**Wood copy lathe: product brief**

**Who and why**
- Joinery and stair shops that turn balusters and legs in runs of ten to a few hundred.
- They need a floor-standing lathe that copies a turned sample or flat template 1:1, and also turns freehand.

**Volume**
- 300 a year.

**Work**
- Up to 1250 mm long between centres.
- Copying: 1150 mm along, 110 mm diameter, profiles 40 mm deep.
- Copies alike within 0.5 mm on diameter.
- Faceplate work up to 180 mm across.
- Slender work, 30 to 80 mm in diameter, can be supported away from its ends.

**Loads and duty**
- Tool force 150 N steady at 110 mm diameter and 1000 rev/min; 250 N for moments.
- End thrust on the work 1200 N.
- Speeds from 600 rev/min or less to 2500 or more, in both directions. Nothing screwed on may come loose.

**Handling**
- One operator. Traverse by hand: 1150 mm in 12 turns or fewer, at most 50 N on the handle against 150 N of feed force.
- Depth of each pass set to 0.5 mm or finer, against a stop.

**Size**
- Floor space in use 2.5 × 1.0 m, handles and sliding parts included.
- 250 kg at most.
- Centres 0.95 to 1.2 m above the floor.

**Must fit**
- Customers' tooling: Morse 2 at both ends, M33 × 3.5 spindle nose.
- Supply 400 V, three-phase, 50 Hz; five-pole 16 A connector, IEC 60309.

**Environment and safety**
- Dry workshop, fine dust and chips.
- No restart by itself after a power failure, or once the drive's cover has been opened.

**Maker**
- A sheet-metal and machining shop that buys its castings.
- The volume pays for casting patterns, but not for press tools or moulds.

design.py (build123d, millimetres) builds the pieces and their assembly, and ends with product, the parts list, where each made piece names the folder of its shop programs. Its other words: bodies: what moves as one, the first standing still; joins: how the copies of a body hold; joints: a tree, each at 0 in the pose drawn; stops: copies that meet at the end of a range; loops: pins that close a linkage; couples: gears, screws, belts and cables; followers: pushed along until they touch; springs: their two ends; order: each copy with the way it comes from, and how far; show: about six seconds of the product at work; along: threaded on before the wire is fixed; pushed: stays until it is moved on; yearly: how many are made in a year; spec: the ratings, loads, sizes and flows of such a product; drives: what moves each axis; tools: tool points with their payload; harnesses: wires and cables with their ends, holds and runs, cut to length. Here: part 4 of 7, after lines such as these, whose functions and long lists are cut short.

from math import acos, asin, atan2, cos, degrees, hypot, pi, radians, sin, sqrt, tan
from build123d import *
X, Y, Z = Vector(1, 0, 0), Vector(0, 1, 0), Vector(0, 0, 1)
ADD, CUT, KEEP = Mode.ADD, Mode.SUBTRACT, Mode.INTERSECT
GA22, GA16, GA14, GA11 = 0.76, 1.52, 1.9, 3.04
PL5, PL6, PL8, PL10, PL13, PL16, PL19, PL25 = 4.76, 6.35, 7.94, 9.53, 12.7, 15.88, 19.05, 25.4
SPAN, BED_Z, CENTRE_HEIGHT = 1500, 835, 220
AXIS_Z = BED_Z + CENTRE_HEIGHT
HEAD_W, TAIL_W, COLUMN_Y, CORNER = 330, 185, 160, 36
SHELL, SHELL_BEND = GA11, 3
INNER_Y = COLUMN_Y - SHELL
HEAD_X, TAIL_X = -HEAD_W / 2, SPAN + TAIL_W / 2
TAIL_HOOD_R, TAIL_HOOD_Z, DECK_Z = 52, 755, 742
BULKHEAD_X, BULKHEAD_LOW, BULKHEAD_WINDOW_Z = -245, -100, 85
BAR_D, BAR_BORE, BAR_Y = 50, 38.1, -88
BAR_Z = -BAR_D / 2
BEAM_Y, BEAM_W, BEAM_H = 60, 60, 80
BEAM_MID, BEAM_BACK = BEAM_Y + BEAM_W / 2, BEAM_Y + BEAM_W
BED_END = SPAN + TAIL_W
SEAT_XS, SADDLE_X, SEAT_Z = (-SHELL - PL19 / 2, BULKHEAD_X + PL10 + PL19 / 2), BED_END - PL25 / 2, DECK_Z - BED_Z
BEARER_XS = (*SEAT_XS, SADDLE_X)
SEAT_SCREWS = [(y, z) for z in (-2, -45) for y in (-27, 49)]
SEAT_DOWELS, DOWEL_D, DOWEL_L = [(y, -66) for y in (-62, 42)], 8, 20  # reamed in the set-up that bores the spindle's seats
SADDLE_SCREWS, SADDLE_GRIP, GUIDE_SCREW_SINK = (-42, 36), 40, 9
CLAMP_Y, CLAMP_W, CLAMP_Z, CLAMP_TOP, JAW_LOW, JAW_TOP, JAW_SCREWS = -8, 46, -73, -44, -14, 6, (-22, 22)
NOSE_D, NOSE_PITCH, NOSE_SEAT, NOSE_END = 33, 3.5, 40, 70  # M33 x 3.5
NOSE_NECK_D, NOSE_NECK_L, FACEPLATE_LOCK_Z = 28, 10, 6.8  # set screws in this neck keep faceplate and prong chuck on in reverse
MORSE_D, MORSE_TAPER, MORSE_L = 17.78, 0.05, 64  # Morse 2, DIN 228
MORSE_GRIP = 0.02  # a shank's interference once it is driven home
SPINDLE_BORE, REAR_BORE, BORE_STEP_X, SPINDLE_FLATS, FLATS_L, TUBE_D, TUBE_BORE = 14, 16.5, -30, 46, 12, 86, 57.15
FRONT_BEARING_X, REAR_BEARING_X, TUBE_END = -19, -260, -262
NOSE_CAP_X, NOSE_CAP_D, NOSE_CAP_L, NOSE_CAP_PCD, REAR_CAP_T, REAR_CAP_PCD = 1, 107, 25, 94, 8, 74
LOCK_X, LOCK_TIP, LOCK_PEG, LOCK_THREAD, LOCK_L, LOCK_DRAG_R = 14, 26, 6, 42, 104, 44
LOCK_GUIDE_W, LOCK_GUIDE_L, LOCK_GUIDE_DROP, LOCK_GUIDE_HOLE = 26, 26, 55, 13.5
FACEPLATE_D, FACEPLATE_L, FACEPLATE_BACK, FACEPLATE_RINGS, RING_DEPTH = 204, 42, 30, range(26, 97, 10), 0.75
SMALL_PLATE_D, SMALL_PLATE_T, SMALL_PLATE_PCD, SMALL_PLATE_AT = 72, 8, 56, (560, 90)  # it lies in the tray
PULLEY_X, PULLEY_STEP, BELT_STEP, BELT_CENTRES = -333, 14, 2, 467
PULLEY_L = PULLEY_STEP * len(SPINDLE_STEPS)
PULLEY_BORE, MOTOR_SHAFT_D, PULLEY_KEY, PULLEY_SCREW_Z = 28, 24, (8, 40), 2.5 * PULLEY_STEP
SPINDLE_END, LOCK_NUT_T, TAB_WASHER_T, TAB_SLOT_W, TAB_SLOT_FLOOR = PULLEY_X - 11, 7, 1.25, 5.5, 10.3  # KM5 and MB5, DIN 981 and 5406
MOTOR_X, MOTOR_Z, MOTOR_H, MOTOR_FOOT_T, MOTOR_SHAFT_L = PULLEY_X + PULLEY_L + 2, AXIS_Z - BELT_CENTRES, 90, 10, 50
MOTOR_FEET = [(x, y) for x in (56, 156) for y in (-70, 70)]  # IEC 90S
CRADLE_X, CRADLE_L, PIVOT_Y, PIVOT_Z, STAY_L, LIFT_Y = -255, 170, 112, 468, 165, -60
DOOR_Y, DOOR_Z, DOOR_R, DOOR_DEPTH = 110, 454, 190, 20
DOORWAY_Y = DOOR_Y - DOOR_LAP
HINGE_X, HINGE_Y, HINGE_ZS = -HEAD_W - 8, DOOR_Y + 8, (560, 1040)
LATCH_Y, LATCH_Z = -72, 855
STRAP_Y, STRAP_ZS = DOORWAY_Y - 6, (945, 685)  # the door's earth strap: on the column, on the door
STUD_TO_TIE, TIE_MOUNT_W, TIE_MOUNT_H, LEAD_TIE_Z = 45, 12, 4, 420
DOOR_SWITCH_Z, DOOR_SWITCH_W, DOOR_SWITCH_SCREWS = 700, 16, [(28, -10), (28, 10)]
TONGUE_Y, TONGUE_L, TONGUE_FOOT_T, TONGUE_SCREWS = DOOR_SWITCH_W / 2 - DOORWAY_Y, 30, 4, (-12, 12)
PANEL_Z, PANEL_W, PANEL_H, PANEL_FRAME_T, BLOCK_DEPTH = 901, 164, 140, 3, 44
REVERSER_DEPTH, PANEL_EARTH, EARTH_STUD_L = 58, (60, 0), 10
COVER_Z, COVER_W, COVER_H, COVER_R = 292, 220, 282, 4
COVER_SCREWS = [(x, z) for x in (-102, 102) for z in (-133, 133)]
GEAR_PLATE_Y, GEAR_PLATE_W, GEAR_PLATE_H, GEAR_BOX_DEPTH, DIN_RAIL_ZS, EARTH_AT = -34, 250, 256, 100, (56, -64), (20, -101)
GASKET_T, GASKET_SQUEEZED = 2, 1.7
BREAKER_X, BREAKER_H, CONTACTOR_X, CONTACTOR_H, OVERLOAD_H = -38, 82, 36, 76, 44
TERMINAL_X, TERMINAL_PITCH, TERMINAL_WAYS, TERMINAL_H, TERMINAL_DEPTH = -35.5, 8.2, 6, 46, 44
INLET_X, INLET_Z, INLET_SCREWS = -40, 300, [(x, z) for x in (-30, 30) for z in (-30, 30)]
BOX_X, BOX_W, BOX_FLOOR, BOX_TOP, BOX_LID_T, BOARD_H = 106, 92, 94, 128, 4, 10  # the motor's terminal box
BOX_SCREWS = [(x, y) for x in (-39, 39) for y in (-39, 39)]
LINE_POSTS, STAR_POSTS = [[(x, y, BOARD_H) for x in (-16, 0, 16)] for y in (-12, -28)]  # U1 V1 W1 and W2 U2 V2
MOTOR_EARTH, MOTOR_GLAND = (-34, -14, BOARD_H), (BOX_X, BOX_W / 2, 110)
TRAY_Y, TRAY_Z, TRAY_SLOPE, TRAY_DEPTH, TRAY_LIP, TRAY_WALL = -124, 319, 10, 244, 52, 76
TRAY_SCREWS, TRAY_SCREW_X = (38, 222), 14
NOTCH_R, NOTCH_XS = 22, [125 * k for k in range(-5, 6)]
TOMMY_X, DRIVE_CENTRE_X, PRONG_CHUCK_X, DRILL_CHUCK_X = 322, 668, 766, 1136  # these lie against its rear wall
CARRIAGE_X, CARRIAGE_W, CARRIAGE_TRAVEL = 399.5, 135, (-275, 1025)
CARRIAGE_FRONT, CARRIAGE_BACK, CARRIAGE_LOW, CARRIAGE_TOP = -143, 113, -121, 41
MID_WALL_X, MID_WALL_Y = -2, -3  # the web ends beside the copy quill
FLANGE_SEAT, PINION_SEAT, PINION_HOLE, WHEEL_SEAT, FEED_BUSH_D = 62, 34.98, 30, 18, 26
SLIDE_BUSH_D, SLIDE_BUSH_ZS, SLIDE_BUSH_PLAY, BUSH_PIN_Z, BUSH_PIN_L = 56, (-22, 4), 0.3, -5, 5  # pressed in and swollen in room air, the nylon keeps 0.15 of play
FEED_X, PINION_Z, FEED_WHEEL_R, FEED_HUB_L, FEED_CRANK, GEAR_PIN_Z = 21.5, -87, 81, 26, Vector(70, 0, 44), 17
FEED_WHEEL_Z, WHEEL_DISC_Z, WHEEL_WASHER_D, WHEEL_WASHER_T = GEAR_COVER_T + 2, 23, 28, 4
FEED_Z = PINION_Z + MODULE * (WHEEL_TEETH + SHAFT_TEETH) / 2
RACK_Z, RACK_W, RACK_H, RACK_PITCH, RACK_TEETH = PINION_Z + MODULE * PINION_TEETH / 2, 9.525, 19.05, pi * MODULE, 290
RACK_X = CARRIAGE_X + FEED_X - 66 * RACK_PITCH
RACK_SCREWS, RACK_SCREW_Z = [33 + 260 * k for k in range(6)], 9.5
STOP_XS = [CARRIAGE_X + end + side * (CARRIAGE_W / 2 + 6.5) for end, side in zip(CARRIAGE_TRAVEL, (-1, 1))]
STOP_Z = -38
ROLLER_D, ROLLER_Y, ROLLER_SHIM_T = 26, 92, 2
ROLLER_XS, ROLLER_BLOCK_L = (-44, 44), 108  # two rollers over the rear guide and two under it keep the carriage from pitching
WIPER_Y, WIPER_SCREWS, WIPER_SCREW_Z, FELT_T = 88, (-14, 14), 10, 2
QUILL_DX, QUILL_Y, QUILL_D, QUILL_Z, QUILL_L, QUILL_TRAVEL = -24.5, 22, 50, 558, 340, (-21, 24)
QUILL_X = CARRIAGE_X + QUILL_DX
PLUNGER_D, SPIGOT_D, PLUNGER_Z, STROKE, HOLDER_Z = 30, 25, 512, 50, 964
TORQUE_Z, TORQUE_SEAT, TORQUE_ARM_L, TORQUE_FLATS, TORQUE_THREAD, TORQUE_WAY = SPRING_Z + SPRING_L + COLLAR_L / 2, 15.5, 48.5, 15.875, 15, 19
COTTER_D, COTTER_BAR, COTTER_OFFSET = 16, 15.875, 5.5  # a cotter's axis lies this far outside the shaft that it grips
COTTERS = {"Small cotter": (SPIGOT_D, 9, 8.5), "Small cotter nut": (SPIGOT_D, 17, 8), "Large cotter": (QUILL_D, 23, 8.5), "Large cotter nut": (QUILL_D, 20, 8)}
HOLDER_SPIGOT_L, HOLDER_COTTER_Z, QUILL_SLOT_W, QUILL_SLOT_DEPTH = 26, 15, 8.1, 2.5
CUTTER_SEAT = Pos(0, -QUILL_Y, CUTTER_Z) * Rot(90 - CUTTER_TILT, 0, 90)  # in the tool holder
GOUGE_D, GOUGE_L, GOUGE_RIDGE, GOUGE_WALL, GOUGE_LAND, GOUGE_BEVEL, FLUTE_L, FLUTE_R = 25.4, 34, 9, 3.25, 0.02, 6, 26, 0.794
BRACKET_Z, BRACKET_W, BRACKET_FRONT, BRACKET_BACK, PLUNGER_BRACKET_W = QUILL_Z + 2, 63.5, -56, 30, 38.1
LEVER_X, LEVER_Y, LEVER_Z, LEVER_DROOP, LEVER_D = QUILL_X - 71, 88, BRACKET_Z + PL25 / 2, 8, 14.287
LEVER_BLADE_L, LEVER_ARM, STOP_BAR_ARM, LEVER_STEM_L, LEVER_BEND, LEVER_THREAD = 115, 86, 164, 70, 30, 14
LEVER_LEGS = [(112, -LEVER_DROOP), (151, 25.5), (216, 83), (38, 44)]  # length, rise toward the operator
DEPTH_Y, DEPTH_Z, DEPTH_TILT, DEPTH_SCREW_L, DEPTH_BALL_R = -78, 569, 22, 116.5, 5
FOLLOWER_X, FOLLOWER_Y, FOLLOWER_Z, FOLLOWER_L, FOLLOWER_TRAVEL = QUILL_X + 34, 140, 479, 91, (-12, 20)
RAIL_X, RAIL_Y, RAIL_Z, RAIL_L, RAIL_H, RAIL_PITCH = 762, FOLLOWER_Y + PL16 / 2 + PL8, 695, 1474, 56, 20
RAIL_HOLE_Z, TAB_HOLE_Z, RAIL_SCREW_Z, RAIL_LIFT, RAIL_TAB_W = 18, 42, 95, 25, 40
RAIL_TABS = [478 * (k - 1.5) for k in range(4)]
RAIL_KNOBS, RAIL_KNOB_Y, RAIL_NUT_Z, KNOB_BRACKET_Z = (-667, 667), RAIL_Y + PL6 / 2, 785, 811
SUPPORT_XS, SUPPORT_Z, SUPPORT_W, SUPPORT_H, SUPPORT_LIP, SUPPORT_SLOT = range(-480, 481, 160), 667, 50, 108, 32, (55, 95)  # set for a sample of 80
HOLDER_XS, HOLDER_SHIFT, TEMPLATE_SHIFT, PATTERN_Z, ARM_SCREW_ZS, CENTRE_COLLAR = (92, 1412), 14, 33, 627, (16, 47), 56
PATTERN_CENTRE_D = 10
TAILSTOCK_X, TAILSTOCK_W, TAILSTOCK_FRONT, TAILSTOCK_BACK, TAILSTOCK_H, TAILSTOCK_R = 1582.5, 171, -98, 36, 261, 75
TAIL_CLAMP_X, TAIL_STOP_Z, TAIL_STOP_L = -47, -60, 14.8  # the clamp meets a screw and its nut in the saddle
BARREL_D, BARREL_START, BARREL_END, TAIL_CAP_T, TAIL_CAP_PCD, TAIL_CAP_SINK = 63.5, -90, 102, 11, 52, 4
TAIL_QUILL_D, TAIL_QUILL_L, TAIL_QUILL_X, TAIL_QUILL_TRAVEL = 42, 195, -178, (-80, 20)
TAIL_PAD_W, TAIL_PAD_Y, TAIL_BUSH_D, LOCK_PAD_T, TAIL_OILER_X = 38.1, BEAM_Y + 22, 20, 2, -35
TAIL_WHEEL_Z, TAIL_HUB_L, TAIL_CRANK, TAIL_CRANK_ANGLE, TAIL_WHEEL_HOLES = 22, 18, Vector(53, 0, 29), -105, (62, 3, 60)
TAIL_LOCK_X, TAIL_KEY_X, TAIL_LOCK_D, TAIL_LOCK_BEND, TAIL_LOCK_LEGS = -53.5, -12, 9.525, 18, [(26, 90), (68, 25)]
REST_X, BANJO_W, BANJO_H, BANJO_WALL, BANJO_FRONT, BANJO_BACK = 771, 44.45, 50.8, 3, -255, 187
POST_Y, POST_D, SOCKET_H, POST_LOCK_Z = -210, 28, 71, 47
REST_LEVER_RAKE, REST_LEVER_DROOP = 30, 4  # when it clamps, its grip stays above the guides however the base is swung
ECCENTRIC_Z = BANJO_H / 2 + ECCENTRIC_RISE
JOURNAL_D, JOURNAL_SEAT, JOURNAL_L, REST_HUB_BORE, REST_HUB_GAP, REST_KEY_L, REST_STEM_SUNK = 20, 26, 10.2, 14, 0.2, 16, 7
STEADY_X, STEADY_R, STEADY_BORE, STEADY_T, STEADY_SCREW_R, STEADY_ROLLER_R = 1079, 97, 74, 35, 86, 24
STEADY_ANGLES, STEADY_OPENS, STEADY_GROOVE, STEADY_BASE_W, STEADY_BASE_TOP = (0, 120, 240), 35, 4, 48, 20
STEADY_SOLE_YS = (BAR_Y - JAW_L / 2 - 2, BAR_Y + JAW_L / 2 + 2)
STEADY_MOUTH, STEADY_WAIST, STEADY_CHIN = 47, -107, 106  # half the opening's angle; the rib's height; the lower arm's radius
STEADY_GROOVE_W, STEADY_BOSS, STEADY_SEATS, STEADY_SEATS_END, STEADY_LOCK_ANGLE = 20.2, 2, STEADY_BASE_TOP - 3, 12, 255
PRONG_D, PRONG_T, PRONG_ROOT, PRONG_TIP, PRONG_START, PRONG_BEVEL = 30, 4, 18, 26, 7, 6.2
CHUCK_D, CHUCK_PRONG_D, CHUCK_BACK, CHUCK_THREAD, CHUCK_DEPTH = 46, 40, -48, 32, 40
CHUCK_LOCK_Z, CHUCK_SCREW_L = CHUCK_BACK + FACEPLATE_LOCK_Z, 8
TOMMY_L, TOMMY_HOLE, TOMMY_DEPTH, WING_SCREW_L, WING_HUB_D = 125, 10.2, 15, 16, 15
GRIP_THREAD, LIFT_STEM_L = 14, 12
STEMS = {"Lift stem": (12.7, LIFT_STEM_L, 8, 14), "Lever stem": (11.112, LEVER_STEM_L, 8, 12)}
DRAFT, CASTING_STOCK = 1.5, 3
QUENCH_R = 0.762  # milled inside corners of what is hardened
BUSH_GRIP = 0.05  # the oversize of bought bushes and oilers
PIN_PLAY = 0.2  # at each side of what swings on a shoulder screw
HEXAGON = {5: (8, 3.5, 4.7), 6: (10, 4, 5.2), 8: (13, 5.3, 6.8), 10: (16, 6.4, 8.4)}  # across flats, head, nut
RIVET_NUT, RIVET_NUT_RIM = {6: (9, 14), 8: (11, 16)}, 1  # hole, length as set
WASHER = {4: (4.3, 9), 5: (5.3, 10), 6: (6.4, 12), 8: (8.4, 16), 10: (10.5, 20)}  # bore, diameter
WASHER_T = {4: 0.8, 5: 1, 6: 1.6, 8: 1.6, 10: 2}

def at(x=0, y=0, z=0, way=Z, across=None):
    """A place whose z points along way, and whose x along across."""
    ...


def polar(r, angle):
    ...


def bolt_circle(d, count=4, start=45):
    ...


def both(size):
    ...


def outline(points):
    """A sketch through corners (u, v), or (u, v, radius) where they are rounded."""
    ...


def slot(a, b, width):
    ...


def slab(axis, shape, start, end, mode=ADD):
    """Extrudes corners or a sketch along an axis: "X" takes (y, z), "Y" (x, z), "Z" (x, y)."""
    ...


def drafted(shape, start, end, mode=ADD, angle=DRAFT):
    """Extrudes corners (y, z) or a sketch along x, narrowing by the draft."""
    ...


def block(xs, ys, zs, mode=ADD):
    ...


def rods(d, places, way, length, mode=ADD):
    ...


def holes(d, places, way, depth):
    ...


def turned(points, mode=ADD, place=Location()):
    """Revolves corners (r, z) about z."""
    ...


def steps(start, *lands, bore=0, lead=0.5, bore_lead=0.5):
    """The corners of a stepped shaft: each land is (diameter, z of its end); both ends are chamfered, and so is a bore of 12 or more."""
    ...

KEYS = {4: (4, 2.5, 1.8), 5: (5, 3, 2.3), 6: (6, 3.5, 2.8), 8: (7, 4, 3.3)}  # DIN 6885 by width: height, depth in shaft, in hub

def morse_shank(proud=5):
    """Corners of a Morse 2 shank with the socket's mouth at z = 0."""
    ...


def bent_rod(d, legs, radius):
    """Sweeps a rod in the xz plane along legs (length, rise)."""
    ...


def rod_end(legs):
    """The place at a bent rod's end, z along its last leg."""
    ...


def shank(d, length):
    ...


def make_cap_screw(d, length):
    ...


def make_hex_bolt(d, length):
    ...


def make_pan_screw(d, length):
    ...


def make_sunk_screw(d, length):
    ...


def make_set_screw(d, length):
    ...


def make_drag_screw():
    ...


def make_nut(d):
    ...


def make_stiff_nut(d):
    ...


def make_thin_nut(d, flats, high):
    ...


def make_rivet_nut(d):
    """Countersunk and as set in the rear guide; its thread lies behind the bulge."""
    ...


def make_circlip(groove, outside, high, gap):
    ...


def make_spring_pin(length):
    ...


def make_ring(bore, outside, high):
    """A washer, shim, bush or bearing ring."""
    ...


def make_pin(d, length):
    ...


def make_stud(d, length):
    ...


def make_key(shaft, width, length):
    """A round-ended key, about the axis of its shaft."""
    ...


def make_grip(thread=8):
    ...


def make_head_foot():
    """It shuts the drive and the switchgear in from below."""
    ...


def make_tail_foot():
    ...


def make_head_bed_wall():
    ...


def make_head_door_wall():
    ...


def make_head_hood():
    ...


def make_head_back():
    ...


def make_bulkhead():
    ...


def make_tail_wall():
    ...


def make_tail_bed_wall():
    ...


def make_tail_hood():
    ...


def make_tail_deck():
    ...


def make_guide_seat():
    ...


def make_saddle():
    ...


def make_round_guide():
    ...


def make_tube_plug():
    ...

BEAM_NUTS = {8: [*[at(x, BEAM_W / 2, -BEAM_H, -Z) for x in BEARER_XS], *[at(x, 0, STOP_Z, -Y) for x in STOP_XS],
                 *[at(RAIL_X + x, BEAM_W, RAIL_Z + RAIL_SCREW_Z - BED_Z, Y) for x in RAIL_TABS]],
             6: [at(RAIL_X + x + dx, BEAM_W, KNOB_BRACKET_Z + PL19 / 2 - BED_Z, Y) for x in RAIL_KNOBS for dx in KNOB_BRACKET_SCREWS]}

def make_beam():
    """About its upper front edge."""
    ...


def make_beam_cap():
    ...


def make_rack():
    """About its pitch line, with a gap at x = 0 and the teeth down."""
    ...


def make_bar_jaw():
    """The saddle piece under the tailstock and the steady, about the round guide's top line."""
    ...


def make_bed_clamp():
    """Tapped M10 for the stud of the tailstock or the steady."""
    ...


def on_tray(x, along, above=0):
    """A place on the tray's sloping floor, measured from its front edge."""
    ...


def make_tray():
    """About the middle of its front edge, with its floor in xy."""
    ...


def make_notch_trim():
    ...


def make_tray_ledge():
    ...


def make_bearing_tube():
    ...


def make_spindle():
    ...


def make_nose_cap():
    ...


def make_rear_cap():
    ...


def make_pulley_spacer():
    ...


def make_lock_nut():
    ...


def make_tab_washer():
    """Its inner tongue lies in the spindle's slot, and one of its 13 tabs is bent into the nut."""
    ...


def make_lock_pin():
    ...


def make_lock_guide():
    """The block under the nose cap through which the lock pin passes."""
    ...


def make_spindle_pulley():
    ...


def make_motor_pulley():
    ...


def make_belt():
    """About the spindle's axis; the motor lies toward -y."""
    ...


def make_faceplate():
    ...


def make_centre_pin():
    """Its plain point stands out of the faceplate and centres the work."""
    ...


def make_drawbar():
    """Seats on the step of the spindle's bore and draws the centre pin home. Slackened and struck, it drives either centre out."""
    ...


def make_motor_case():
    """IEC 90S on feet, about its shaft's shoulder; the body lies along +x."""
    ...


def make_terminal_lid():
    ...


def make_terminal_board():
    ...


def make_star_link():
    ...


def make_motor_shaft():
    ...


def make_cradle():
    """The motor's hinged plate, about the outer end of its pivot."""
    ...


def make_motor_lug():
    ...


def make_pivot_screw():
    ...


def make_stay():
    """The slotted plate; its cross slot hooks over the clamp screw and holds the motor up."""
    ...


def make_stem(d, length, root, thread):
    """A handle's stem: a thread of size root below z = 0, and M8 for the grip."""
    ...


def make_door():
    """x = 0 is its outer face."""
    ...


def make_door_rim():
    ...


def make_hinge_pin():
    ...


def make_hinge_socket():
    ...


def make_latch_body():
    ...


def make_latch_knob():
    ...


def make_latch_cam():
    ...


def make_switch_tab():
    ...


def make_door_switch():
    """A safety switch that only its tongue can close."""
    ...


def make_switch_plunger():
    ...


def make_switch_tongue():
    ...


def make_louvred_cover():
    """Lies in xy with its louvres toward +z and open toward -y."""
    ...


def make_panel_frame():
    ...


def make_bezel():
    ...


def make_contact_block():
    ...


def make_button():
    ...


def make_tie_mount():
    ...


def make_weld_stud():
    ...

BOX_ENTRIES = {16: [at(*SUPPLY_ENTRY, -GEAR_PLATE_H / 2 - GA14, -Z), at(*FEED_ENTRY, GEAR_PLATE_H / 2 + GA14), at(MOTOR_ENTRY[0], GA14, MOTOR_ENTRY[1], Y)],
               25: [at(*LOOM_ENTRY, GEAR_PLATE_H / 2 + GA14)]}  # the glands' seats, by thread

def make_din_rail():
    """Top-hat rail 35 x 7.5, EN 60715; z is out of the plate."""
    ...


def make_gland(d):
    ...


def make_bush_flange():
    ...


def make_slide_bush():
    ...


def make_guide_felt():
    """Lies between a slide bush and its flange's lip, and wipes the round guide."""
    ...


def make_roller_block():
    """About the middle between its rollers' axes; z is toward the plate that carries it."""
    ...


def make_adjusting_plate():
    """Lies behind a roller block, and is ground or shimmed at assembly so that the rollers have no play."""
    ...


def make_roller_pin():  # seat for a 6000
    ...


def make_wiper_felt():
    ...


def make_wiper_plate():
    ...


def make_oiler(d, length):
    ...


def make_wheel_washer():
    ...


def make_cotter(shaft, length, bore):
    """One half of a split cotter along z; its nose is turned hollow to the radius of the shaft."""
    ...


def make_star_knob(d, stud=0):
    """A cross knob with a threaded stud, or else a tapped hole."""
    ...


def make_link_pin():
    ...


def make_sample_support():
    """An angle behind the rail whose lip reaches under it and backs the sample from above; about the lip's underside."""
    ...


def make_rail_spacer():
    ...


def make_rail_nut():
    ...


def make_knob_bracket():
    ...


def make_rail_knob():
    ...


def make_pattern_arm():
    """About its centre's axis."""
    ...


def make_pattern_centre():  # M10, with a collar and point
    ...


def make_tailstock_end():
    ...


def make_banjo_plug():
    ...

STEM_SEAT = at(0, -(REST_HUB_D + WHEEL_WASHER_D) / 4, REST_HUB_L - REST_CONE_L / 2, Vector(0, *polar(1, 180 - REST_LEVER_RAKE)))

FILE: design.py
def steady_casting():
    """About the spindle axis, parted in the middle, with stock under both soles."""
    half, wide, sole = STEADY_T / 2, STEADY_BASE_W / 2, -CENTRE_HEIGHT - CASTING_STOCK
    base, waist = STEADY_BASE_TOP - CENTRE_HEIGHT, STEADY_WAIST
    with BuildSketch() as side:
        Circle(STEADY_R)
        add(outline([(STEADY_SOLE_YS[0], sole + JAW_TOP), (33, sole + JAW_TOP, 10), (52, sole), (128, sole),
                     (128, base, 20), (STEADY_R + 3, waist, 80), (STEADY_R - 1, -10), (36, -80), (36, base, 6), (STEADY_SOLE_YS[0], base, 2)]))
        add(outline([(0, 0), polar(STEADY_CHIN, 180 + STEADY_MOUTH), (-32, waist - 2, 60), (40, waist - 2), (40, 0)]))
        Circle(STEADY_BORE, mode=CUT)
        add(outline([(0, 0), *[polar(160, 180 + angle) for angle in both(STEADY_MOUTH)]]), mode=CUT)
        fillet([v for v in side.vertices() if v.X < 0 and abs(degrees(atan2(abs(v.Y), -v.X)) - STEADY_MOUTH) < 0.1], 2)
        fillet(side.vertices().sort_by_distance((36, waist, 0))[0], 4)
    with BuildPart() as part:
        drafted(side.sketch, 0, wide)
        slab("Y", [(wide, base), (half, waist), (half, STEADY_R), (wide + 1, STEADY_R), (wide + 1, base)], *both(130), CUT)
        for pocket in ([(45, base + 3, 5), (118, base + 3, 5), (92, waist - 7, 5), (45, waist - 7, 5)], [(45, waist + 4, 4), (91, waist + 4, 4), (90, -48, 4), (45, -89, 4)]):
            drafted(pocket, wide, 5, CUT, 2 * DRAFT)
        fillet(part.faces().filter_by_position(Axis.X, 4.9, 5.1).filter_by(Axis.X).edges(), 2.5)
        mirror(about=Plane.YZ)
        for angle in STEADY_ANGLES[1:]:
            turned([(0, 0), (11, 0), (10, STEADY_BOSS), (0, STEADY_BOSS)], place=at(half, *polar(STEADY_SCREW_R, angle), X))
    return part.part


def make_steady_frame():
    half, sole, seats = STEADY_T / 2, -CENTRE_HEIGHT, STEADY_SEATS - CENTRE_HEIGHT
    with BuildPart() as part:
        add(steady_casting())
        block(both(STEADY_BASE_W), (0, 130), (sole - 5, sole), CUT)
        block(both(STEADY_BASE_W), STEADY_SOLE_YS, (sole, sole + JAW_TOP), CUT)
        for angle in STEADY_ANGLES:
            with Locations(Rot(angle, 0, 0) * Pos(-half, STEADY_SCREW_R, 0)):
                Box(2 * STEADY_GROOVE, 70, STEADY_GROOVE_W, mode=CUT)
        holes(8, [(-half, *polar(STEADY_SCREW_R, angle)) for angle in STEADY_ANGLES], X, STEADY_T + STEADY_BOSS)
        slab("X", slot((-130, seats + 8), (STEADY_SEATS_END, seats + 8), 16), *both(STEADY_BASE_W), CUT)
        holes(11, [(0, CLAMP_Y, seats)], -Z, STEADY_SEATS)
        holes(6.6, [(0, BAR_Y + y, seats) for y in JAW_SCREWS], -Z, STEADY_SEATS)
    return part.part


def make_steady_jaw():
    """About its roller; it slides outward along +x."""
    screw = STEADY_SCREW_R - STEADY_ROLLER_R
    with BuildPart() as part:
        slab("Z", [(-9, -10, 8), (screw + 10, -10, 2), (screw + 10, 10, 2), (-9, 10, 8)], -PL8, 0)
        slab("Z", slot((screw - STEADY_OPENS, 0), (screw, 0), 8.3), -PL8, 0, CUT)
        holes(8, [(0, 0, 0)], -Z, PL8)
    return part.part


# ---------------------------------------------------------------- Accessories on the tray

def make_tommy_pin():
    with BuildPart() as part:
        turned(steps(0, (10, TOMMY_L), (28, TOMMY_L + 5), (12, TOMMY_L + 18), (28, TOMMY_L + 23), lead=1))
    return part.part


def make_hex_key():
    with BuildPart() as part:
        bent_rod(6, [(96, 0), (34, 90)], 8)
    return part.part


CENTRE_POINT = [(3, PRONG_TIP), (0.2, PRONG_TIP + 6), (0, PRONG_TIP + 6)]


def drive_centre_blank():
    with BuildPart() as part:
        turned([*morse_shank(), (PRONG_D / 2, 5), (PRONG_D / 2, PRONG_TIP), *CENTRE_POINT])
    return part.part


def prong_chuck_blank():
    """It is screwed on the spindle's nose."""
    r, thread, run_out = CHUCK_D / 2, NOSE_D / 2, 29.3 / 2
    with BuildPart() as part:
        turned([(0, CHUCK_BACK), (r - 2, CHUCK_BACK), (r, CHUCK_BACK + 2), (r, PRONG_ROOT - 7), (CHUCK_PRONG_D / 2, PRONG_ROOT - 1), (CHUCK_PRONG_D / 2, PRONG_TIP), *CENTRE_POINT])
        turned([(0, 0), (thread + 0.5, 0), (thread, 0.5), (thread, CHUCK_THREAD), (run_out, CHUCK_THREAD + NOSE_PITCH), (run_out, CHUCK_DEPTH, 1.5), (0, CHUCK_DEPTH)],
               CUT, Pos(0, 0, CHUCK_BACK))
    return part.part


def pronged(blank):
    """Four prongs in a cross, each bevelled from one side."""
    half, far = PRONG_T / 2, PRONG_D
    with BuildPart() as gullet:
        slab("Z", [(half, half, 3.2), (far, half), (far, far), (half, far)], PRONG_ROOT, PRONG_TIP)
        fillet(gullet.edges().group_by(Axis.Z)[0], QUENCH_R)
    with BuildPart() as part:
        add(blank)
        for angle in range(0, 360, 90):
            turn = Rot(0, 0, angle)
            add(turn * gullet.part, mode=CUT)
            bevel = [(0, PRONG_TIP - PRONG_BEVEL), (PRONG_BEVEL * tan(pi / 6), PRONG_TIP), (0, PRONG_TIP)]
            start = turn * Pos(PRONG_START, half)
            turned(bevel, CUT, start)
            extrude(start * Rot(0, 0, -90) * (Plane.XZ * outline(bevel)), far, dir=turn.x_axis.direction, mode=CUT)
    return part.part


def make_drive_centre():
    return pronged(drive_centre_blank())


def make_prong_chuck():
    r = TOMMY_HOLE / 2
    with BuildPart() as part:
        add(pronged(prong_chuck_blank()))
        turned([(0, 0), (r, 0), (r, TOMMY_DEPTH - r * tan(radians(31)), QUENCH_R), (0, TOMMY_DEPTH)], CUT, at(-CHUCK_D / 2, 0, 0, X))  # the tommy pin unscrews it
        holes(6, [(0, -CHUCK_D / 2, CHUCK_LOCK_Z)], Y, CHUCK_D)  # M6, over the nose's neck
    return part.part


def make_wing_screw():
    """M8, for flat templates."""
    with BuildPart() as part:
        turned([*shank(8, WING_SCREW_L), (4, 0), (WING_HUB_D / 2, 0), (WING_HUB_D / 2, 18, 4), (0, 18)])
        slab("Y", [(0, 3), (24, 10, 4), (24, 24, 5), (0, 19, 20), (-24, 24, 5), (-24, 10, 4)], *both(3))
    return part.part


def make_spanner():
    """One jaw fits the spindle's flats, the other the tailstock's clamp nut."""
    large, small = SPINDLE_FLATS / 2 + 0.2, HEXAGON[10][0] / 2 + 0.15
    half = [(17, small, 5), (0, small), (0, 13, 2), (18, 17, 10), (34, 10), (140, 12), (158, 36, 14), (205, 31, 4), (205, large), (168, large, 8)]
    with BuildPart() as part:
        slab("Z", half + [(p[0], -p[1], *p[2:]) for p in reversed(half)], 0, PL6)
    return part.part


def make_drill_chuck():  # B16 socket, DIN 238
    with BuildPart() as part:
        turned([(7.865, 0), (18, 0), (22, 4), (22, 42), (20, 42), (20, 56), (13, 67), (7, 67), (4, 74), (0, 74), (0, 26), (7.215, 26)])
        for angle in (30, 150, 270):
            holes(7, [(*polar(13, angle), 49)], Vector(*polar(1, angle)), 9)
            with Locations(Rot(0, 0, angle) * Pos(5, 0, 72)):
                Box(10, 2, 10, mode=CUT)
    return part.part


def make_chuck_sleeve():
    with BuildPart() as part:
        turned(steps(4, (52, 13), (49, 16), (52, 23), (49, 26), (52, 42), bore=44, lead=1.5))
    return part.part


def make_chuck_arbor():  # Morse 2 to B16
    with BuildPart() as part:
        turned([*morse_shank(), *[((d + MORSE_GRIP) / 2, z) for d, z in ((15.73, 5), (15.73, 8), (14.53, 32))], (0, 32)])
    return part.part


def make_chuck_key():
    with BuildPart() as part:
        turned([(0, 0), (3.4, 0), (3.4, 7), (7, 7), (10, 15), (10, 20), (5, 22), (5, 62), (0, 62)])
        rods(6, [(-40, 0, 55)], X, 80)
    return part.part


# ---------------------------------------------------------------- Places

FLIP = Rot(180, 0, 0)
BED = Pos(0, 0, BED_Z)
SPINDLE = at(0, 0, AXIS_Z, X)
MOTOR = at(MOTOR_X, 0, MOTOR_Z, X)
MOTOR_BOX = Pos(MOTOR_X + BOX_X, 0, MOTOR_Z + BOX_FLOOR)
BOX_SCREW_SEATS = MOTOR_BOX * Pos(0, 0, WASHER_T[4])
LOCK_PIN = at(LOCK_X, 0, AXIS_Z - LOCK_TIP, -Z)
PIVOTS = [at(CRADLE_X + CRADLE_L / 2 + side * (CRADLE_L / 2 - PL5 - PIN_PLAY), PIVOT_Y, PIVOT_Z, X * side) for side in (-1, 1)]
STAY_CLAMP = at(CRADLE_X - PIN_PLAY - PL5, -PIVOT_Y, PIVOT_Z + STAY_L, -X)
LIFT_STEM = at(CRADLE_X, LIFT_Y, PIVOT_Z, -X)
DOOR_X = -HEAD_W - DOOR_DEPTH
LATCH = at(DOOR_X, LATCH_Y, LATCH_Z, -X)
STRAP_STUDS = [at(-HEAD_W, STRAP_Y, STRAP_ZS[0], -X), at(DOOR_X + GA16, STRAP_Y, STRAP_ZS[1], X)]
STRAP_TIES = [Pos(way * STUD_TO_TIE) * place for place, way in zip(STRAP_STUDS, (-Z, Z))]
LEAD_TIE = at(MOTOR_X + BOX_X, INNER_Y, LEAD_TIE_Z, -Y)
DOOR_SWITCH = Pos(SHELL - HEAD_W, -DOORWAY_Y, DOOR_SWITCH_Z)
COVER = at(HEAD_X, -COLUMN_Y, COVER_Z, -Y)
PANEL = at(HEAD_X, -COLUMN_Y - PANEL_FRAME_T, PANEL_Z, -Y)
PANEL_FACE = PANEL * Pos(0, 0, GA16)
PANEL_STUD = PANEL * Pos(PANEL_EARTH) * FLIP
SWITCHGEAR = at(HEAD_X, GEAR_PLATE_Y, COVER_Z, -Y)

BREAKER, CONTACTOR = [SWITCHGEAR * Pos(x, DIN_RAIL_ZS[0]) for x in (BREAKER_X, CONTACTOR_X)]
OVERLOAD = CONTACTOR * Pos(0, -(CONTACTOR_H + OVERLOAD_H) / 2)
TERMINALS = SWITCHGEAR * Pos(TERMINAL_X, DIN_RAIL_ZS[1])
INLET = at(HEAD_X + INLET_X, COLUMN_Y, INLET_Z, Y)
GEAR_BOX = Pos(HEAD_X, GEAR_PLATE_Y, COVER_Z)
SUPPLY_GLAND, FEED_GLAND, LEAD_GLAND = BOX_GLANDS = [GEAR_BOX * seat for seat in BOX_ENTRIES[16]]
LOOM_GLAND, TERMINAL_GLAND = GEAR_BOX * BOX_ENTRIES[25][0], Pos(MOTOR_X, 0, MOTOR_Z) * at(*MOTOR_GLAND, Y)
GEAR_LID_SEAT = SWITCHGEAR * Pos(0, 0, GEAR_BOX_DEPTH + GASKET_SQUEEZED)

CARRIAGE = Pos(CARRIAGE_X, 0, BED_Z)
FLANGES = [CARRIAGE * at(side * CARRIAGE_W / 2, BAR_Y, BAR_Z, X * side) for side in (-1, 1)]
WIPERS = [CARRIAGE * at(side * CARRIAGE_W / 2, WIPER_Y, z, X * side, Y * (side * up)) for side in (-1, 1) for z, up in ((0, 1), (-BEAM_H, -1))]
ROLLER_BLOCKS = [CARRIAGE * Pos(0, ROLLER_Y, ROLLER_D / 2), CARRIAGE * Pos(0, ROLLER_Y, -BEAM_H - ROLLER_D / 2) * Rot(0, 180, 0)]
PINION = CARRIAGE * at(FEED_X, CARRIAGE_FRONT, PINION_Z, Y, Z)
PINION_BEARINGS = [PINION, PINION * Pos(0, 0, MID_WALL_Y - CARRIAGE_FRONT - 11)]
FEED = CARRIAGE * at(FEED_X, CARRIAGE_FRONT, FEED_Z, -Y)
FEED_WHEEL = FEED * Pos(0, 0, FEED_WHEEL_Z)

QUILL = Pos(QUILL_X, QUILL_Y, 0)
PLUNGER = QUILL * Rot(0, 0, -90)
TORQUE_ARM = QUILL * at(0, -TORQUE_SEAT, TORQUE_Z, -Y)
SMALL_COTTERS = [QUILL * at(0, SPIGOT_D / 2 + COTTER_OFFSET, HOLDER_Z + HOLDER_COTTER_Z, X, Y), QUILL * at(SPIGOT_D / 2 + COTTER_OFFSET, 0, PLUNGER_Z + PL25 / 2, -Y, X)]
CUTTER = QUILL * Pos(0, 0, HOLDER_Z) * CUTTER_SEAT
CUTTER_EDGE = (CUTTER * Pos(GOUGE_RIDGE, 0, 0)).position
BRACKET = QUILL * Pos(0, 0, BRACKET_Z)
LARGE_COTTER = BRACKET * at(0, -QUILL_D / 2 - COTTER_OFFSET, PL25 / 2, X, -Y)
LEVER = Pos(LEVER_X, LEVER_Y, LEVER_Z) * Rot(LEVER_DROOP, 0, 0)
LEVER_ROD = Pos((LEVER * Pos(0, -LEVER_BLADE_L, 0)).position) * Rot(0, 0, -90)
LEVER_END = LEVER_ROD * rod_end(LEVER_LEGS) * Pos(0, 0, WASHER_T[8])
STOP_BAR = LEVER * Pos(0, -STOP_BAR_ARM, -LEVER_D / 2)
SCREW_LUG = Vector(QUILL_X, DEPTH_Y, DEPTH_Z)
DEPTH_WAY = Vector(0, *polar(1, 90 + DEPTH_TILT))
DEPTH_SCREW = at(*Plane(STOP_BAR).offset(DEPTH_BALL_R).intersect(Axis(SCREW_LUG, DEPTH_WAY)), DEPTH_WAY)
FOLLOWER = Pos(FOLLOWER_X, FOLLOWER_Y, FOLLOWER_Z)
RAIL_SCREWS = [at(RAIL_X + x, RAIL_Y + PL6, RAIL_Z + RAIL_SCREW_Z, Y) for x in RAIL_TABS]
SAMPLE_SUPPORTS = [Pos(RAIL_X + x, RAIL_Y + PL6, SUPPORT_Z) for x in SUPPORT_XS]
SUPPORT_SCREWS = [at(RAIL_X + x, RAIL_Y + 2 * PL6, RAIL_Z + TAB_HOLE_Z, Y) for x in SUPPORT_XS]
KNOB_BRACKETS = [Pos(RAIL_X + x, RAIL_KNOB_Y, KNOB_BRACKET_Z) for x in RAIL_KNOBS]
PATTERN_CENTRES = [at(x + side * HOLDER_SHIFT, FOLLOWER_Y, PATTERN_Z, X * side) for x, side in zip(HOLDER_XS, (1, -1))]

TAILSTOCK = Pos(TAILSTOCK_X, 0, BED_Z)
TAIL_STOP = BED * at(SADDLE_X - PL25 / 2, CLAMP_Y, TAIL_STOP_Z, -X)
TAIL_AXIS = TAILSTOCK * at(0, 0, CENTRE_HEIGHT, X)
TAIL_SCREW = TAIL_AXIS * Pos(0, 0, BARREL_END) * Rot(0, 0, TAIL_CRANK_ANGLE)
TAIL_WHEEL = TAIL_SCREW * Pos(0, 0, TAIL_WHEEL_Z)
TAIL_MOUTH = TAIL_AXIS * Pos(0, 0, TAIL_QUILL_X)
TAIL_LOCK = TAILSTOCK * Pos(TAIL_LOCK_X, 0, CENTRE_HEIGHT + TAIL_QUILL_D / 2 + LOCK_PAD_T)

REST = Pos(REST_X, 0, BED_Z)
REST_CAM = REST * at(0, BANJO_FRONT, ECCENTRIC_Z, -Y) * Rot(0, 0, 90 - REST_LEVER_DROOP)
REST_STEM = REST_CAM * STEM_SEAT
POST_LOCK = REST * at(POST_D / 2 + 19.95, POST_Y, BANJO_H + POST_LOCK_Z, X)
STEADY_LOCK = Pos(STEADY_X, CLAMP_Y, BED_Z + STEADY_SEATS + WASHER_T[10]) * Rot(0, 0, STEADY_LOCK_ANGLE)
STEADY_JAWS = [Pos(STEADY_X, 0, AXIS_Z) * Rot(angle, 0, 0) * at(STEADY_GROOVE - STEADY_T / 2, STEADY_ROLLER_R, 0, X) for angle in STEADY_ANGLES]
JAW_CLAMPS = [jaw * Pos(STEADY_SCREW_R - STEADY_ROLLER_R, 0, -PL8) * FLIP for jaw in STEADY_JAWS]
ROLLERS = [*[place * at(x, way=-Y) for place in ROLLER_BLOCKS for x in ROLLER_XS], *STEADY_JAWS, TORQUE_ARM * Pos(0, 0, TORQUE_ARM_L)]


def in_tray_corner(x, side, first, second):
    """The place of a round thing that has rolled against the tray's rear wall, and lies there on two rims (radius, z)."""
    tilt = atan2(second[0] - first[0], second[1] - first[1])
    way, r = Vector(side * sqrt(cos(2 * tilt)), -sin(tilt), sin(tilt)), first[0] * cos(tilt)
    return on_tray(x, TRAY_DEPTH - r, r) * at(0, 0, 0, way, Z.cross(way)) * Pos(0, 0, -first[1])


DRIVE_CENTRE = in_tray_corner(DRIVE_CENTRE_X, -1, (7.3, 1 - MORSE_L), (15, 5))
PRONG_CHUCK = in_tray_corner(PRONG_CHUCK_X, -1, (CHUCK_D / 2, CHUCK_BACK + 2), (CHUCK_D / 2, 0))
CHUCK_SCREWS = [PRONG_CHUCK * at(0, side * (NOSE_NECK_D / 2 + CHUCK_SCREW_L), CHUCK_LOCK_Z, Y * side) for side in (-1, 1)]
DRILL_CHUCK = in_tray_corner(DRILL_CHUCK_X, -1, (26, 5), (26, 40))
SMALL_PLATE = on_tray(*SMALL_PLATE_AT, FACEPLATE_L) * FLIP
SMALL_PLATE_SCREWS = [SMALL_PLATE * at(0, side * (NOSE_NECK_D / 2 + CHUCK_SCREW_L), FACEPLATE_LOCK_Z, Y * side) for side in (-1, 1)]

if __name__ == "__main__":
    grip, tail_hood, lug, pivot_screw = make_grip(), make_tail_hood(), make_motor_lug(), make_pivot_screw()
    ledge, trim, hinge_pin, hinge_socket, din_rail = make_tray_ledge(), make_notch_trim(), make_hinge_pin(), make_hinge_socket(), make_din_rail()
    guide_seat, bezel, button, contact_block = make_guide_seat(), make_bezel(), make_button(), make_contact_block()
    flange, slide_bush, roller_block, roller_pin = make_bush_flange(), make_slide_bush(), make_roller_block(), make_roller_pin()
    felt, wiper_plate, wheel_key, link_pin = make_wiper_felt(), make_wiper_plate(), make_key(12, 4, 12), make_link_pin()
    cotter = {name: make_cotter(*sizes) for name, sizes in COTTERS.items()}
    wheel_washer, weld_stud, small_oiler, wing_screw = make_wheel_washer(), make_weld_stud(), make_oiler(6, 5.5), make_wing_screw()
    adjusting_plate, journal_bush = make_adjusting_plate(), make_ring(JOURNAL_D, JOURNAL_SEAT + BUSH_GRIP, 10)
    spacer, rail_nut, knob_bracket, rail_knob = make_rail_spacer(), make_rail_nut(), make_knob_bracket(), make_rail_knob()
    pattern_arm, pattern_centre, bar_jaw, bed_clamp = make_pattern_arm(), make_pattern_centre(), make_bar_jaw(), make_bed_clamp()
    tailstock_end, plug, steady_jaw, tie_mount = make_tailstock_end(), make_banjo_plug(), make_steady_jaw(), make_tie_mount()
    sample_support = make_sample_support()
    rivet_nut = {d: make_rivet_nut(d) for d in RIVET_NUT}
    bush_pin, chuck_screw, dowel, guide_felt = make_spring_pin(BUSH_PIN_L), make_set_screw(6, CHUCK_SCREW_L), make_pin(DOWEL_D + 0.012, DOWEL_L), make_guide_felt()
    washer = {d: make_ring(*sizes, WASHER_T[d]) for d, sizes in WASHER.items()}
    cap = {size: make_cap_screw(*size) for size in ((4, 16), (4, 20), (5, 16), (6, 12), (6, 16), (6, 20), (6, 25), (6, 35), (6, 45), (6, 65),
                                                    (8, 16), (8, 20), (8, 25), (8, 40), (10, 50))}
    bolt = {size: make_hex_bolt(*size) for size in ((5, 12), (6, 12), (6, 25), (8, 10), (8, 25), (8, 60))}
    pan = {size: make_pan_screw(*size) for size in ((3, 6), (4, 6), (4, 10), (5, 8))}
    sunk = {size: make_sunk_screw(*size) for size in ((5, 12), (5, 16))}
    nut, stiff_nut, stud, hub_screw, gland = make_nut(8), make_stiff_nut(8), make_stud(10, 100), make_set_screw(6, 20), make_gland(16)
    gland_nut, centre_nut = make_thin_nut(16, 22, 5), make_nut(PATTERN_CENTRE_D)
    shim, inner_6000, outer_6000 = make_ring(10.1, 14, ROLLER_SHIM_T), make_ring(10, 15.1, 8), make_ring(15.1, 26, 8)
    inner_6202, outer_6202, plain_bush = make_ring(15, 21.4, 11), make_ring(21.4, 35, 11), make_ring(14, WHEEL_SEAT + BUSH_GRIP, 12)

    assembly = Compound(children=[
        Pos(HEAD_X, 0, 0) * make_head_foot(),  # Head foot-1
        Location() * make_head_bed_wall(),  # Head bed wall-1
        Pos(-HEAD_W, 0, 0) * make_head_door_wall(),  # Head door wall-1
        Pos(HEAD_X, 0, 0) * make_head_hood(),  # Head hood-1
        Pos(HEAD_X, INNER_Y, 0) * make_head_back(),  # Head back-1
        Pos(BULKHEAD_X, 0, BED_Z) * make_bulkhead(),  # Bulkhead-1
        Pos(TAIL_X, 0, 0) * make_tail_foot(),  # Tail foot-1
        Pos(SPAN, 0, 0) * Rot(0, 0, 180) * make_tail_bed_wall(),  # Tail bed wall-1
        Pos(BED_END, 0, 0) * make_tail_wall(),  # Tail wall-1
        *[Pos(TAIL_X, 0, 0) * Rot(0, 0, angle) * tail_hood for angle in (0, 180)],  # Tail hood
        Pos(TAIL_X, 0, DECK_Z) * make_tail_deck(),  # Tail deck-1

        *[Pos(x, 0, BED_Z) * guide_seat for x in SEAT_XS],  # Guide seat
        *[BED * at(0, y, z, X) * cap[8, 20] for y, z in SEAT_SCREWS],  # Seat screw
        *[BED * at(BULKHEAD_X, y, z, -X) * cap[8, 25] for y, z in SEAT_SCREWS],  # Bulkhead screw
        *[BED * at(x, y, z, way) * dowel for x, way in ((0, -X), (BULKHEAD_X, X)) for y, z in SEAT_DOWELS],  # Seat dowel
        Pos(SADDLE_X, 0, BED_Z) * make_saddle(),  # Guide saddle-1
        *[Pos(SADDLE_X, y, DECK_Z + SADDLE_GRIP) * cap[10, 50] for y in SADDLE_SCREWS],  # Saddle screw
        TAIL_STOP * nut,  # Tail stop nut-1
        TAIL_STOP * Pos(0, 0, TAIL_STOP_L - 8) * cap[8, 20],  # Tail stop screw-1
        BED * Pos(0, BAR_Y, BAR_Z) * make_round_guide(),  # Round guide-1
        BED * at(BULKHEAD_X, BAR_Y, BAR_Z, -X) * make_tube_plug(),  # Guide plug-1
        BED * Pos(0, BEAM_Y, 0) * make_beam(),  # Rear guide-1
        *[BED * Pos(0, BEAM_Y, 0) * place * rivet_nut[8] for place in BEAM_NUTS[8]],  # Large rivet nut
        *[BED * Pos(0, BEAM_Y, 0) * place * rivet_nut[6] for place in BEAM_NUTS[6]],  # Small rivet nut
        BED * Pos(BED_END, BEAM_MID, -BEAM_H / 2) * make_beam_cap(),  # Guide end cap-1
        *[at(x, BAR_Y, DECK_Z + GUIDE_SCREW_SINK, -Z) * cap[8, 40] for x in BEARER_XS],  # Round guide screw
        *[at(x, BEAM_MID, DECK_Z + GUIDE_SCREW_SINK, -Z) * cap[8, 20] for x in BEARER_XS],  # Rear guide screw
        BED * Pos(RACK_X, BEAM_Y, RACK_Z) * make_rack(),  # Rack-1
        *[BED * at(RACK_X + x, BEAM_Y - RACK_W, RACK_Z + RACK_SCREW_Z, -Y) * sunk[5, 16] for x in RACK_SCREWS],  # Rack screw
        *[BED * at(x, BEAM_Y, STOP_Z, -Y) * cap[8, 16] for x in STOP_XS],  # Stop screw
        *[on_tray(x, 0, -GA14) * ledge for x in (TRAY_SCREW_X, SPAN - TRAY_SCREW_X)],  # Tray ledge
        on_tray(SPAN / 2, 0) * make_tray(),  # Tool tray-1
        *[on_tray(x, y) * washer[6] for x in (TRAY_SCREW_X, SPAN - TRAY_SCREW_X) for y in TRAY_SCREWS],  # Tray washer
        *[on_tray(x, y, WASHER_T[6]) * cap[6, 12] for x in (TRAY_SCREW_X, SPAN - TRAY_SCREW_X) for y in TRAY_SCREWS],  # Tray screw
        *[on_tray(SPAN / 2 + x, TRAY_DEPTH, TRAY_WALL) * trim for x in NOTCH_XS],  # Notch trim

        SPINDLE * make_bearing_tube(),  # Bearing tube-1
        SPINDLE * make_spindle(),  # Spindle-1
        SPINDLE * Pos(0, 0, FRONT_BEARING_X) * make_ring(40, 52.8, 18),  # Front bearing inner-1
        SPINDLE * Pos(0, 0, FRONT_BEARING_X) * make_ring(52.8, 80, 18),  # Front bearing outer-1
        SPINDLE * Pos(0, 0, FRONT_BEARING_X - 1.75) * make_circlip(37.5, 46, 1.75, 4),  # Spindle circlip-1
        SPINDLE * Pos(0, 0, REAR_BEARING_X) * make_ring(30, 40.2, 16),  # Rear bearing inner-1
        SPINDLE * Pos(0, 0, REAR_BEARING_X) * make_ring(40.2, 62, 16),  # Rear bearing outer-1
        SPINDLE * Pos(0, 0, NOSE_CAP_X) * make_nose_cap(),  # Nose cap-1
        *[SPINDLE * Pos(u, v, NOSE_CAP_X + NOSE_CAP_L) * cap[6, 35] for u, v in bolt_circle(NOSE_CAP_PCD)],  # Nose cap screw
        SPINDLE * Pos(0, 0, TUBE_END) * make_rear_cap(),  # Rear cap-1
        *[SPINDLE * Pos(u, v, TUBE_END - REAR_CAP_T) * FLIP * cap[5, 16] for u, v in bolt_circle(REAR_CAP_PCD)],  # Rear cap screw
        SPINDLE * Pos(0, 0, PULLEY_X + PULLEY_L) * make_pulley_spacer(),  # Pulley spacer-1
        SPINDLE * Pos(0, 0, PULLEY_X + PULLEY_L / 2) * make_key(PULLEY_BORE, *PULLEY_KEY),  # Spindle key-1
        SPINDLE * Pos(0, 0, PULLEY_X) * make_spindle_pulley(),  # Spindle pulley-1
        SPINDLE * Pos(0, 0, PULLEY_X - TAB_WASHER_T) * make_tab_washer(),  # Spindle tab washer-1
        SPINDLE * Pos(0, 0, PULLEY_X - TAB_WASHER_T - LOCK_NUT_T) * make_lock_nut(),  # Spindle nut-1
        SPINDLE * Pos(0, 0, NOSE_SEAT) * make_faceplate(),  # Faceplate-1
        *[SPINDLE * at(0, side * (NOSE_NECK_D / 2 + 20), NOSE_SEAT + FACEPLATE_LOCK_Z, Y * side) * hub_screw for side in (-1, 1)],  # Faceplate set screw
        SPINDLE * Pos(0, 0, NOSE_END) * make_centre_pin(),  # Centre pin-1
        SPINDLE * make_drawbar(),  # Drawbar-1
        Pos(0, 0, AXIS_Z - LOCK_GUIDE_DROP - PL13) * make_lock_guide(),  # Lock pin guide-1
        LOCK_PIN * make_lock_pin(),  # Spindle lock pin-1
        SPINDLE * Pos(0, -LOCK_DRAG_R, NOSE_CAP_X + NOSE_CAP_L) * make_drag_screw(),  # Lock pin drag screw-1
        LOCK_PIN * Pos(0, 0, LOCK_L) * grip,  # Spindle lock grip-1
        SPINDLE * Pos(0, 0, PULLEY_X + PULLEY_STEP * (BELT_STEP + 0.5)) * make_belt(),  # V belt-1
        Pos(MOTOR_X, 0, MOTOR_Z) * make_motor_case(),  # Motor case-1
        MOTOR_BOX * make_terminal_board(),  # Motor terminal board-1
        MOTOR_BOX * make_star_link(),  # Star link-1
        *[MOTOR_BOX * Pos(post) * washer[4] for post in (*LINE_POSTS, MOTOR_EARTH)],  # Motor terminal washer
        *[BOX_SCREW_SEATS * Pos(post) * pan[4, 6] for post in LINE_POSTS + STAR_POSTS],  # Motor terminal screw
        BOX_SCREW_SEATS * Pos(MOTOR_EARTH) * pan[4, 6],  # Motor earth screw-1
        MOTOR_BOX * Pos(0, 0, BOX_TOP - BOX_FLOOR) * make_terminal_lid(),  # Terminal lid-1
        *[MOTOR_BOX * Pos(x, y, BOX_TOP - BOX_FLOOR + BOX_LID_T) * pan[4, 10] for x, y in BOX_SCREWS],  # Terminal lid screw
        MOTOR * make_motor_shaft(),  # Motor shaft-1
        MOTOR * Pos(0, 0, -MOTOR_SHAFT_L / 2) * make_key(MOTOR_SHAFT_D, *PULLEY_KEY),  # Motor key-1
        at(PULLEY_X, 0, MOTOR_Z, X) * make_motor_pulley(),  # Motor pulley-1
        at(PULLEY_X + PULLEY_SCREW_Z, MOTOR_SHAFT_D / 2 + KEYS[8][0] - KEYS[8][1] + 10, MOTOR_Z, Y) * make_set_screw(6, 10),  # Pulley set screw-1
        Pos(CRADLE_X, PIVOT_Y, PIVOT_Z) * make_cradle(),  # Motor cradle-1
        *[Pos(MOTOR_X + x, y, MOTOR_Z - MOTOR_H + MOTOR_FOOT_T + WASHER_T[8]) * bolt[8, 25] for x, y in MOTOR_FEET],  # Motor bolt
        *[Pos(MOTOR_X + x, y, MOTOR_Z - MOTOR_H + MOTOR_FOOT_T) * washer[8] for x, y in MOTOR_FEET],  # Motor washer
        *[at(MOTOR_X + x, y, MOTOR_Z - MOTOR_H - PL5, -Z) * nut for x, y in MOTOR_FEET],  # Motor nut
        *[Pos((place * Pos(0, 0, -PL13 / 2)).position) * lug for place in PIVOTS],  # Motor lug
        Pos((STAY_CLAMP * Pos(0, 0, -PL5 - PL13 / 2)).position) * Rot(0, 0, 180) * lug,  # Motor lug-3
        *[place * pivot_screw for place in PIVOTS],  # Pivot screw
        at(CRADLE_X, -PIVOT_Y, PIVOT_Z, -X) * pivot_screw,  # Pivot screw-3
        at(CRADLE_X + PL5, -PIVOT_Y, PIVOT_Z, X) * make_nut(10),  # Pivot nut-1
        Pos(CRADLE_X - PIN_PLAY, -PIVOT_Y, PIVOT_Z) * make_stay(),  # Motor stay-1
        STAY_CLAMP * washer[10],  # Stay washer-1
        STAY_CLAMP * Pos(0, 0, WASHER_T[10]) * make_star_knob(10, 20),  # Stay clamp screw-1
        LIFT_STEM * make_stem(*STEMS["Lift stem"]),  # Lift stem-1
        LIFT_STEM * Pos(0, 0, -PL5) * FLIP * nut,  # Lift stem nut-1
        LIFT_STEM * Pos(0, 0, LIFT_STEM_L) * grip,  # Lift grip-1

        Pos(DOOR_X, 0, 0) * make_door(),  # Belt door-1
        Pos(DOOR_X, 0, 0) * make_door_rim(),  # Door rim-1
        *[Pos(HINGE_X, HINGE_Y, z) * hinge_pin for z in HINGE_ZS],  # Hinge pin
        *[Pos(HINGE_X, HINGE_Y, z) * hinge_socket for z in HINGE_ZS],  # Hinge socket
        LATCH * make_latch_body(),  # Latch body-1
        LATCH * Pos(0, 0, -GA16 - 4) * make_thin_nut(19, 24, 4),  # Latch nut-1
        LATCH * make_latch_knob(),  # Latch knob-1
        LATCH * Pos(0, 0, -DOOR_DEPTH - SHELL) * make_latch_cam(),  # Latch cam-1
        LATCH * Pos(0, 0, -DOOR_DEPTH - SHELL - 3) * FLIP * pan[5, 8],  # Latch screw-1
        *[place * weld_stud for place in STRAP_STUDS],  # Door earth stud
        *[place * Pos(0, 0, EARTH_STUD_L) * pan[4, 6] for place in STRAP_STUDS],  # Door earth screw
        *[place * tie_mount for place in (*STRAP_TIES, LEAD_TIE)],  # Tie mount
        DOOR_SWITCH * make_switch_tab(),  # Switch tab-1
        DOOR_SWITCH * make_door_switch(),  # Door switch-1
        at(DOOR_X + GA16 + TONGUE_L, TONGUE_Y, DOOR_SWITCH_Z, X) * make_switch_plunger(),  # Door switch plunger-1
        Pos(DOOR_X + GA16, TONGUE_Y, DOOR_SWITCH_Z) * make_switch_tongue(),  # Switch tongue-1
        *[at(DOOR_X, TONGUE_Y, DOOR_SWITCH_Z + z, -X) * pan[4, 6] for z in TONGUE_SCREWS],  # Tongue screw
        *[DOOR_SWITCH * at(x, DOOR_SWITCH_W, z, Y) * cap[4, 20] for x, z in DOOR_SWITCH_SCREWS],  # Door switch screw
        COVER * make_louvred_cover(),  # Louvred cover-1
        *[COVER * Pos(x, y, GA16 + WASHER_T[5]) * pan[5, 8] for x, y in COVER_SCREWS],  # Cover screw
        PANEL * Pos(0, 0, -PANEL_FRAME_T) * make_panel_frame(),  # Panel frame-1
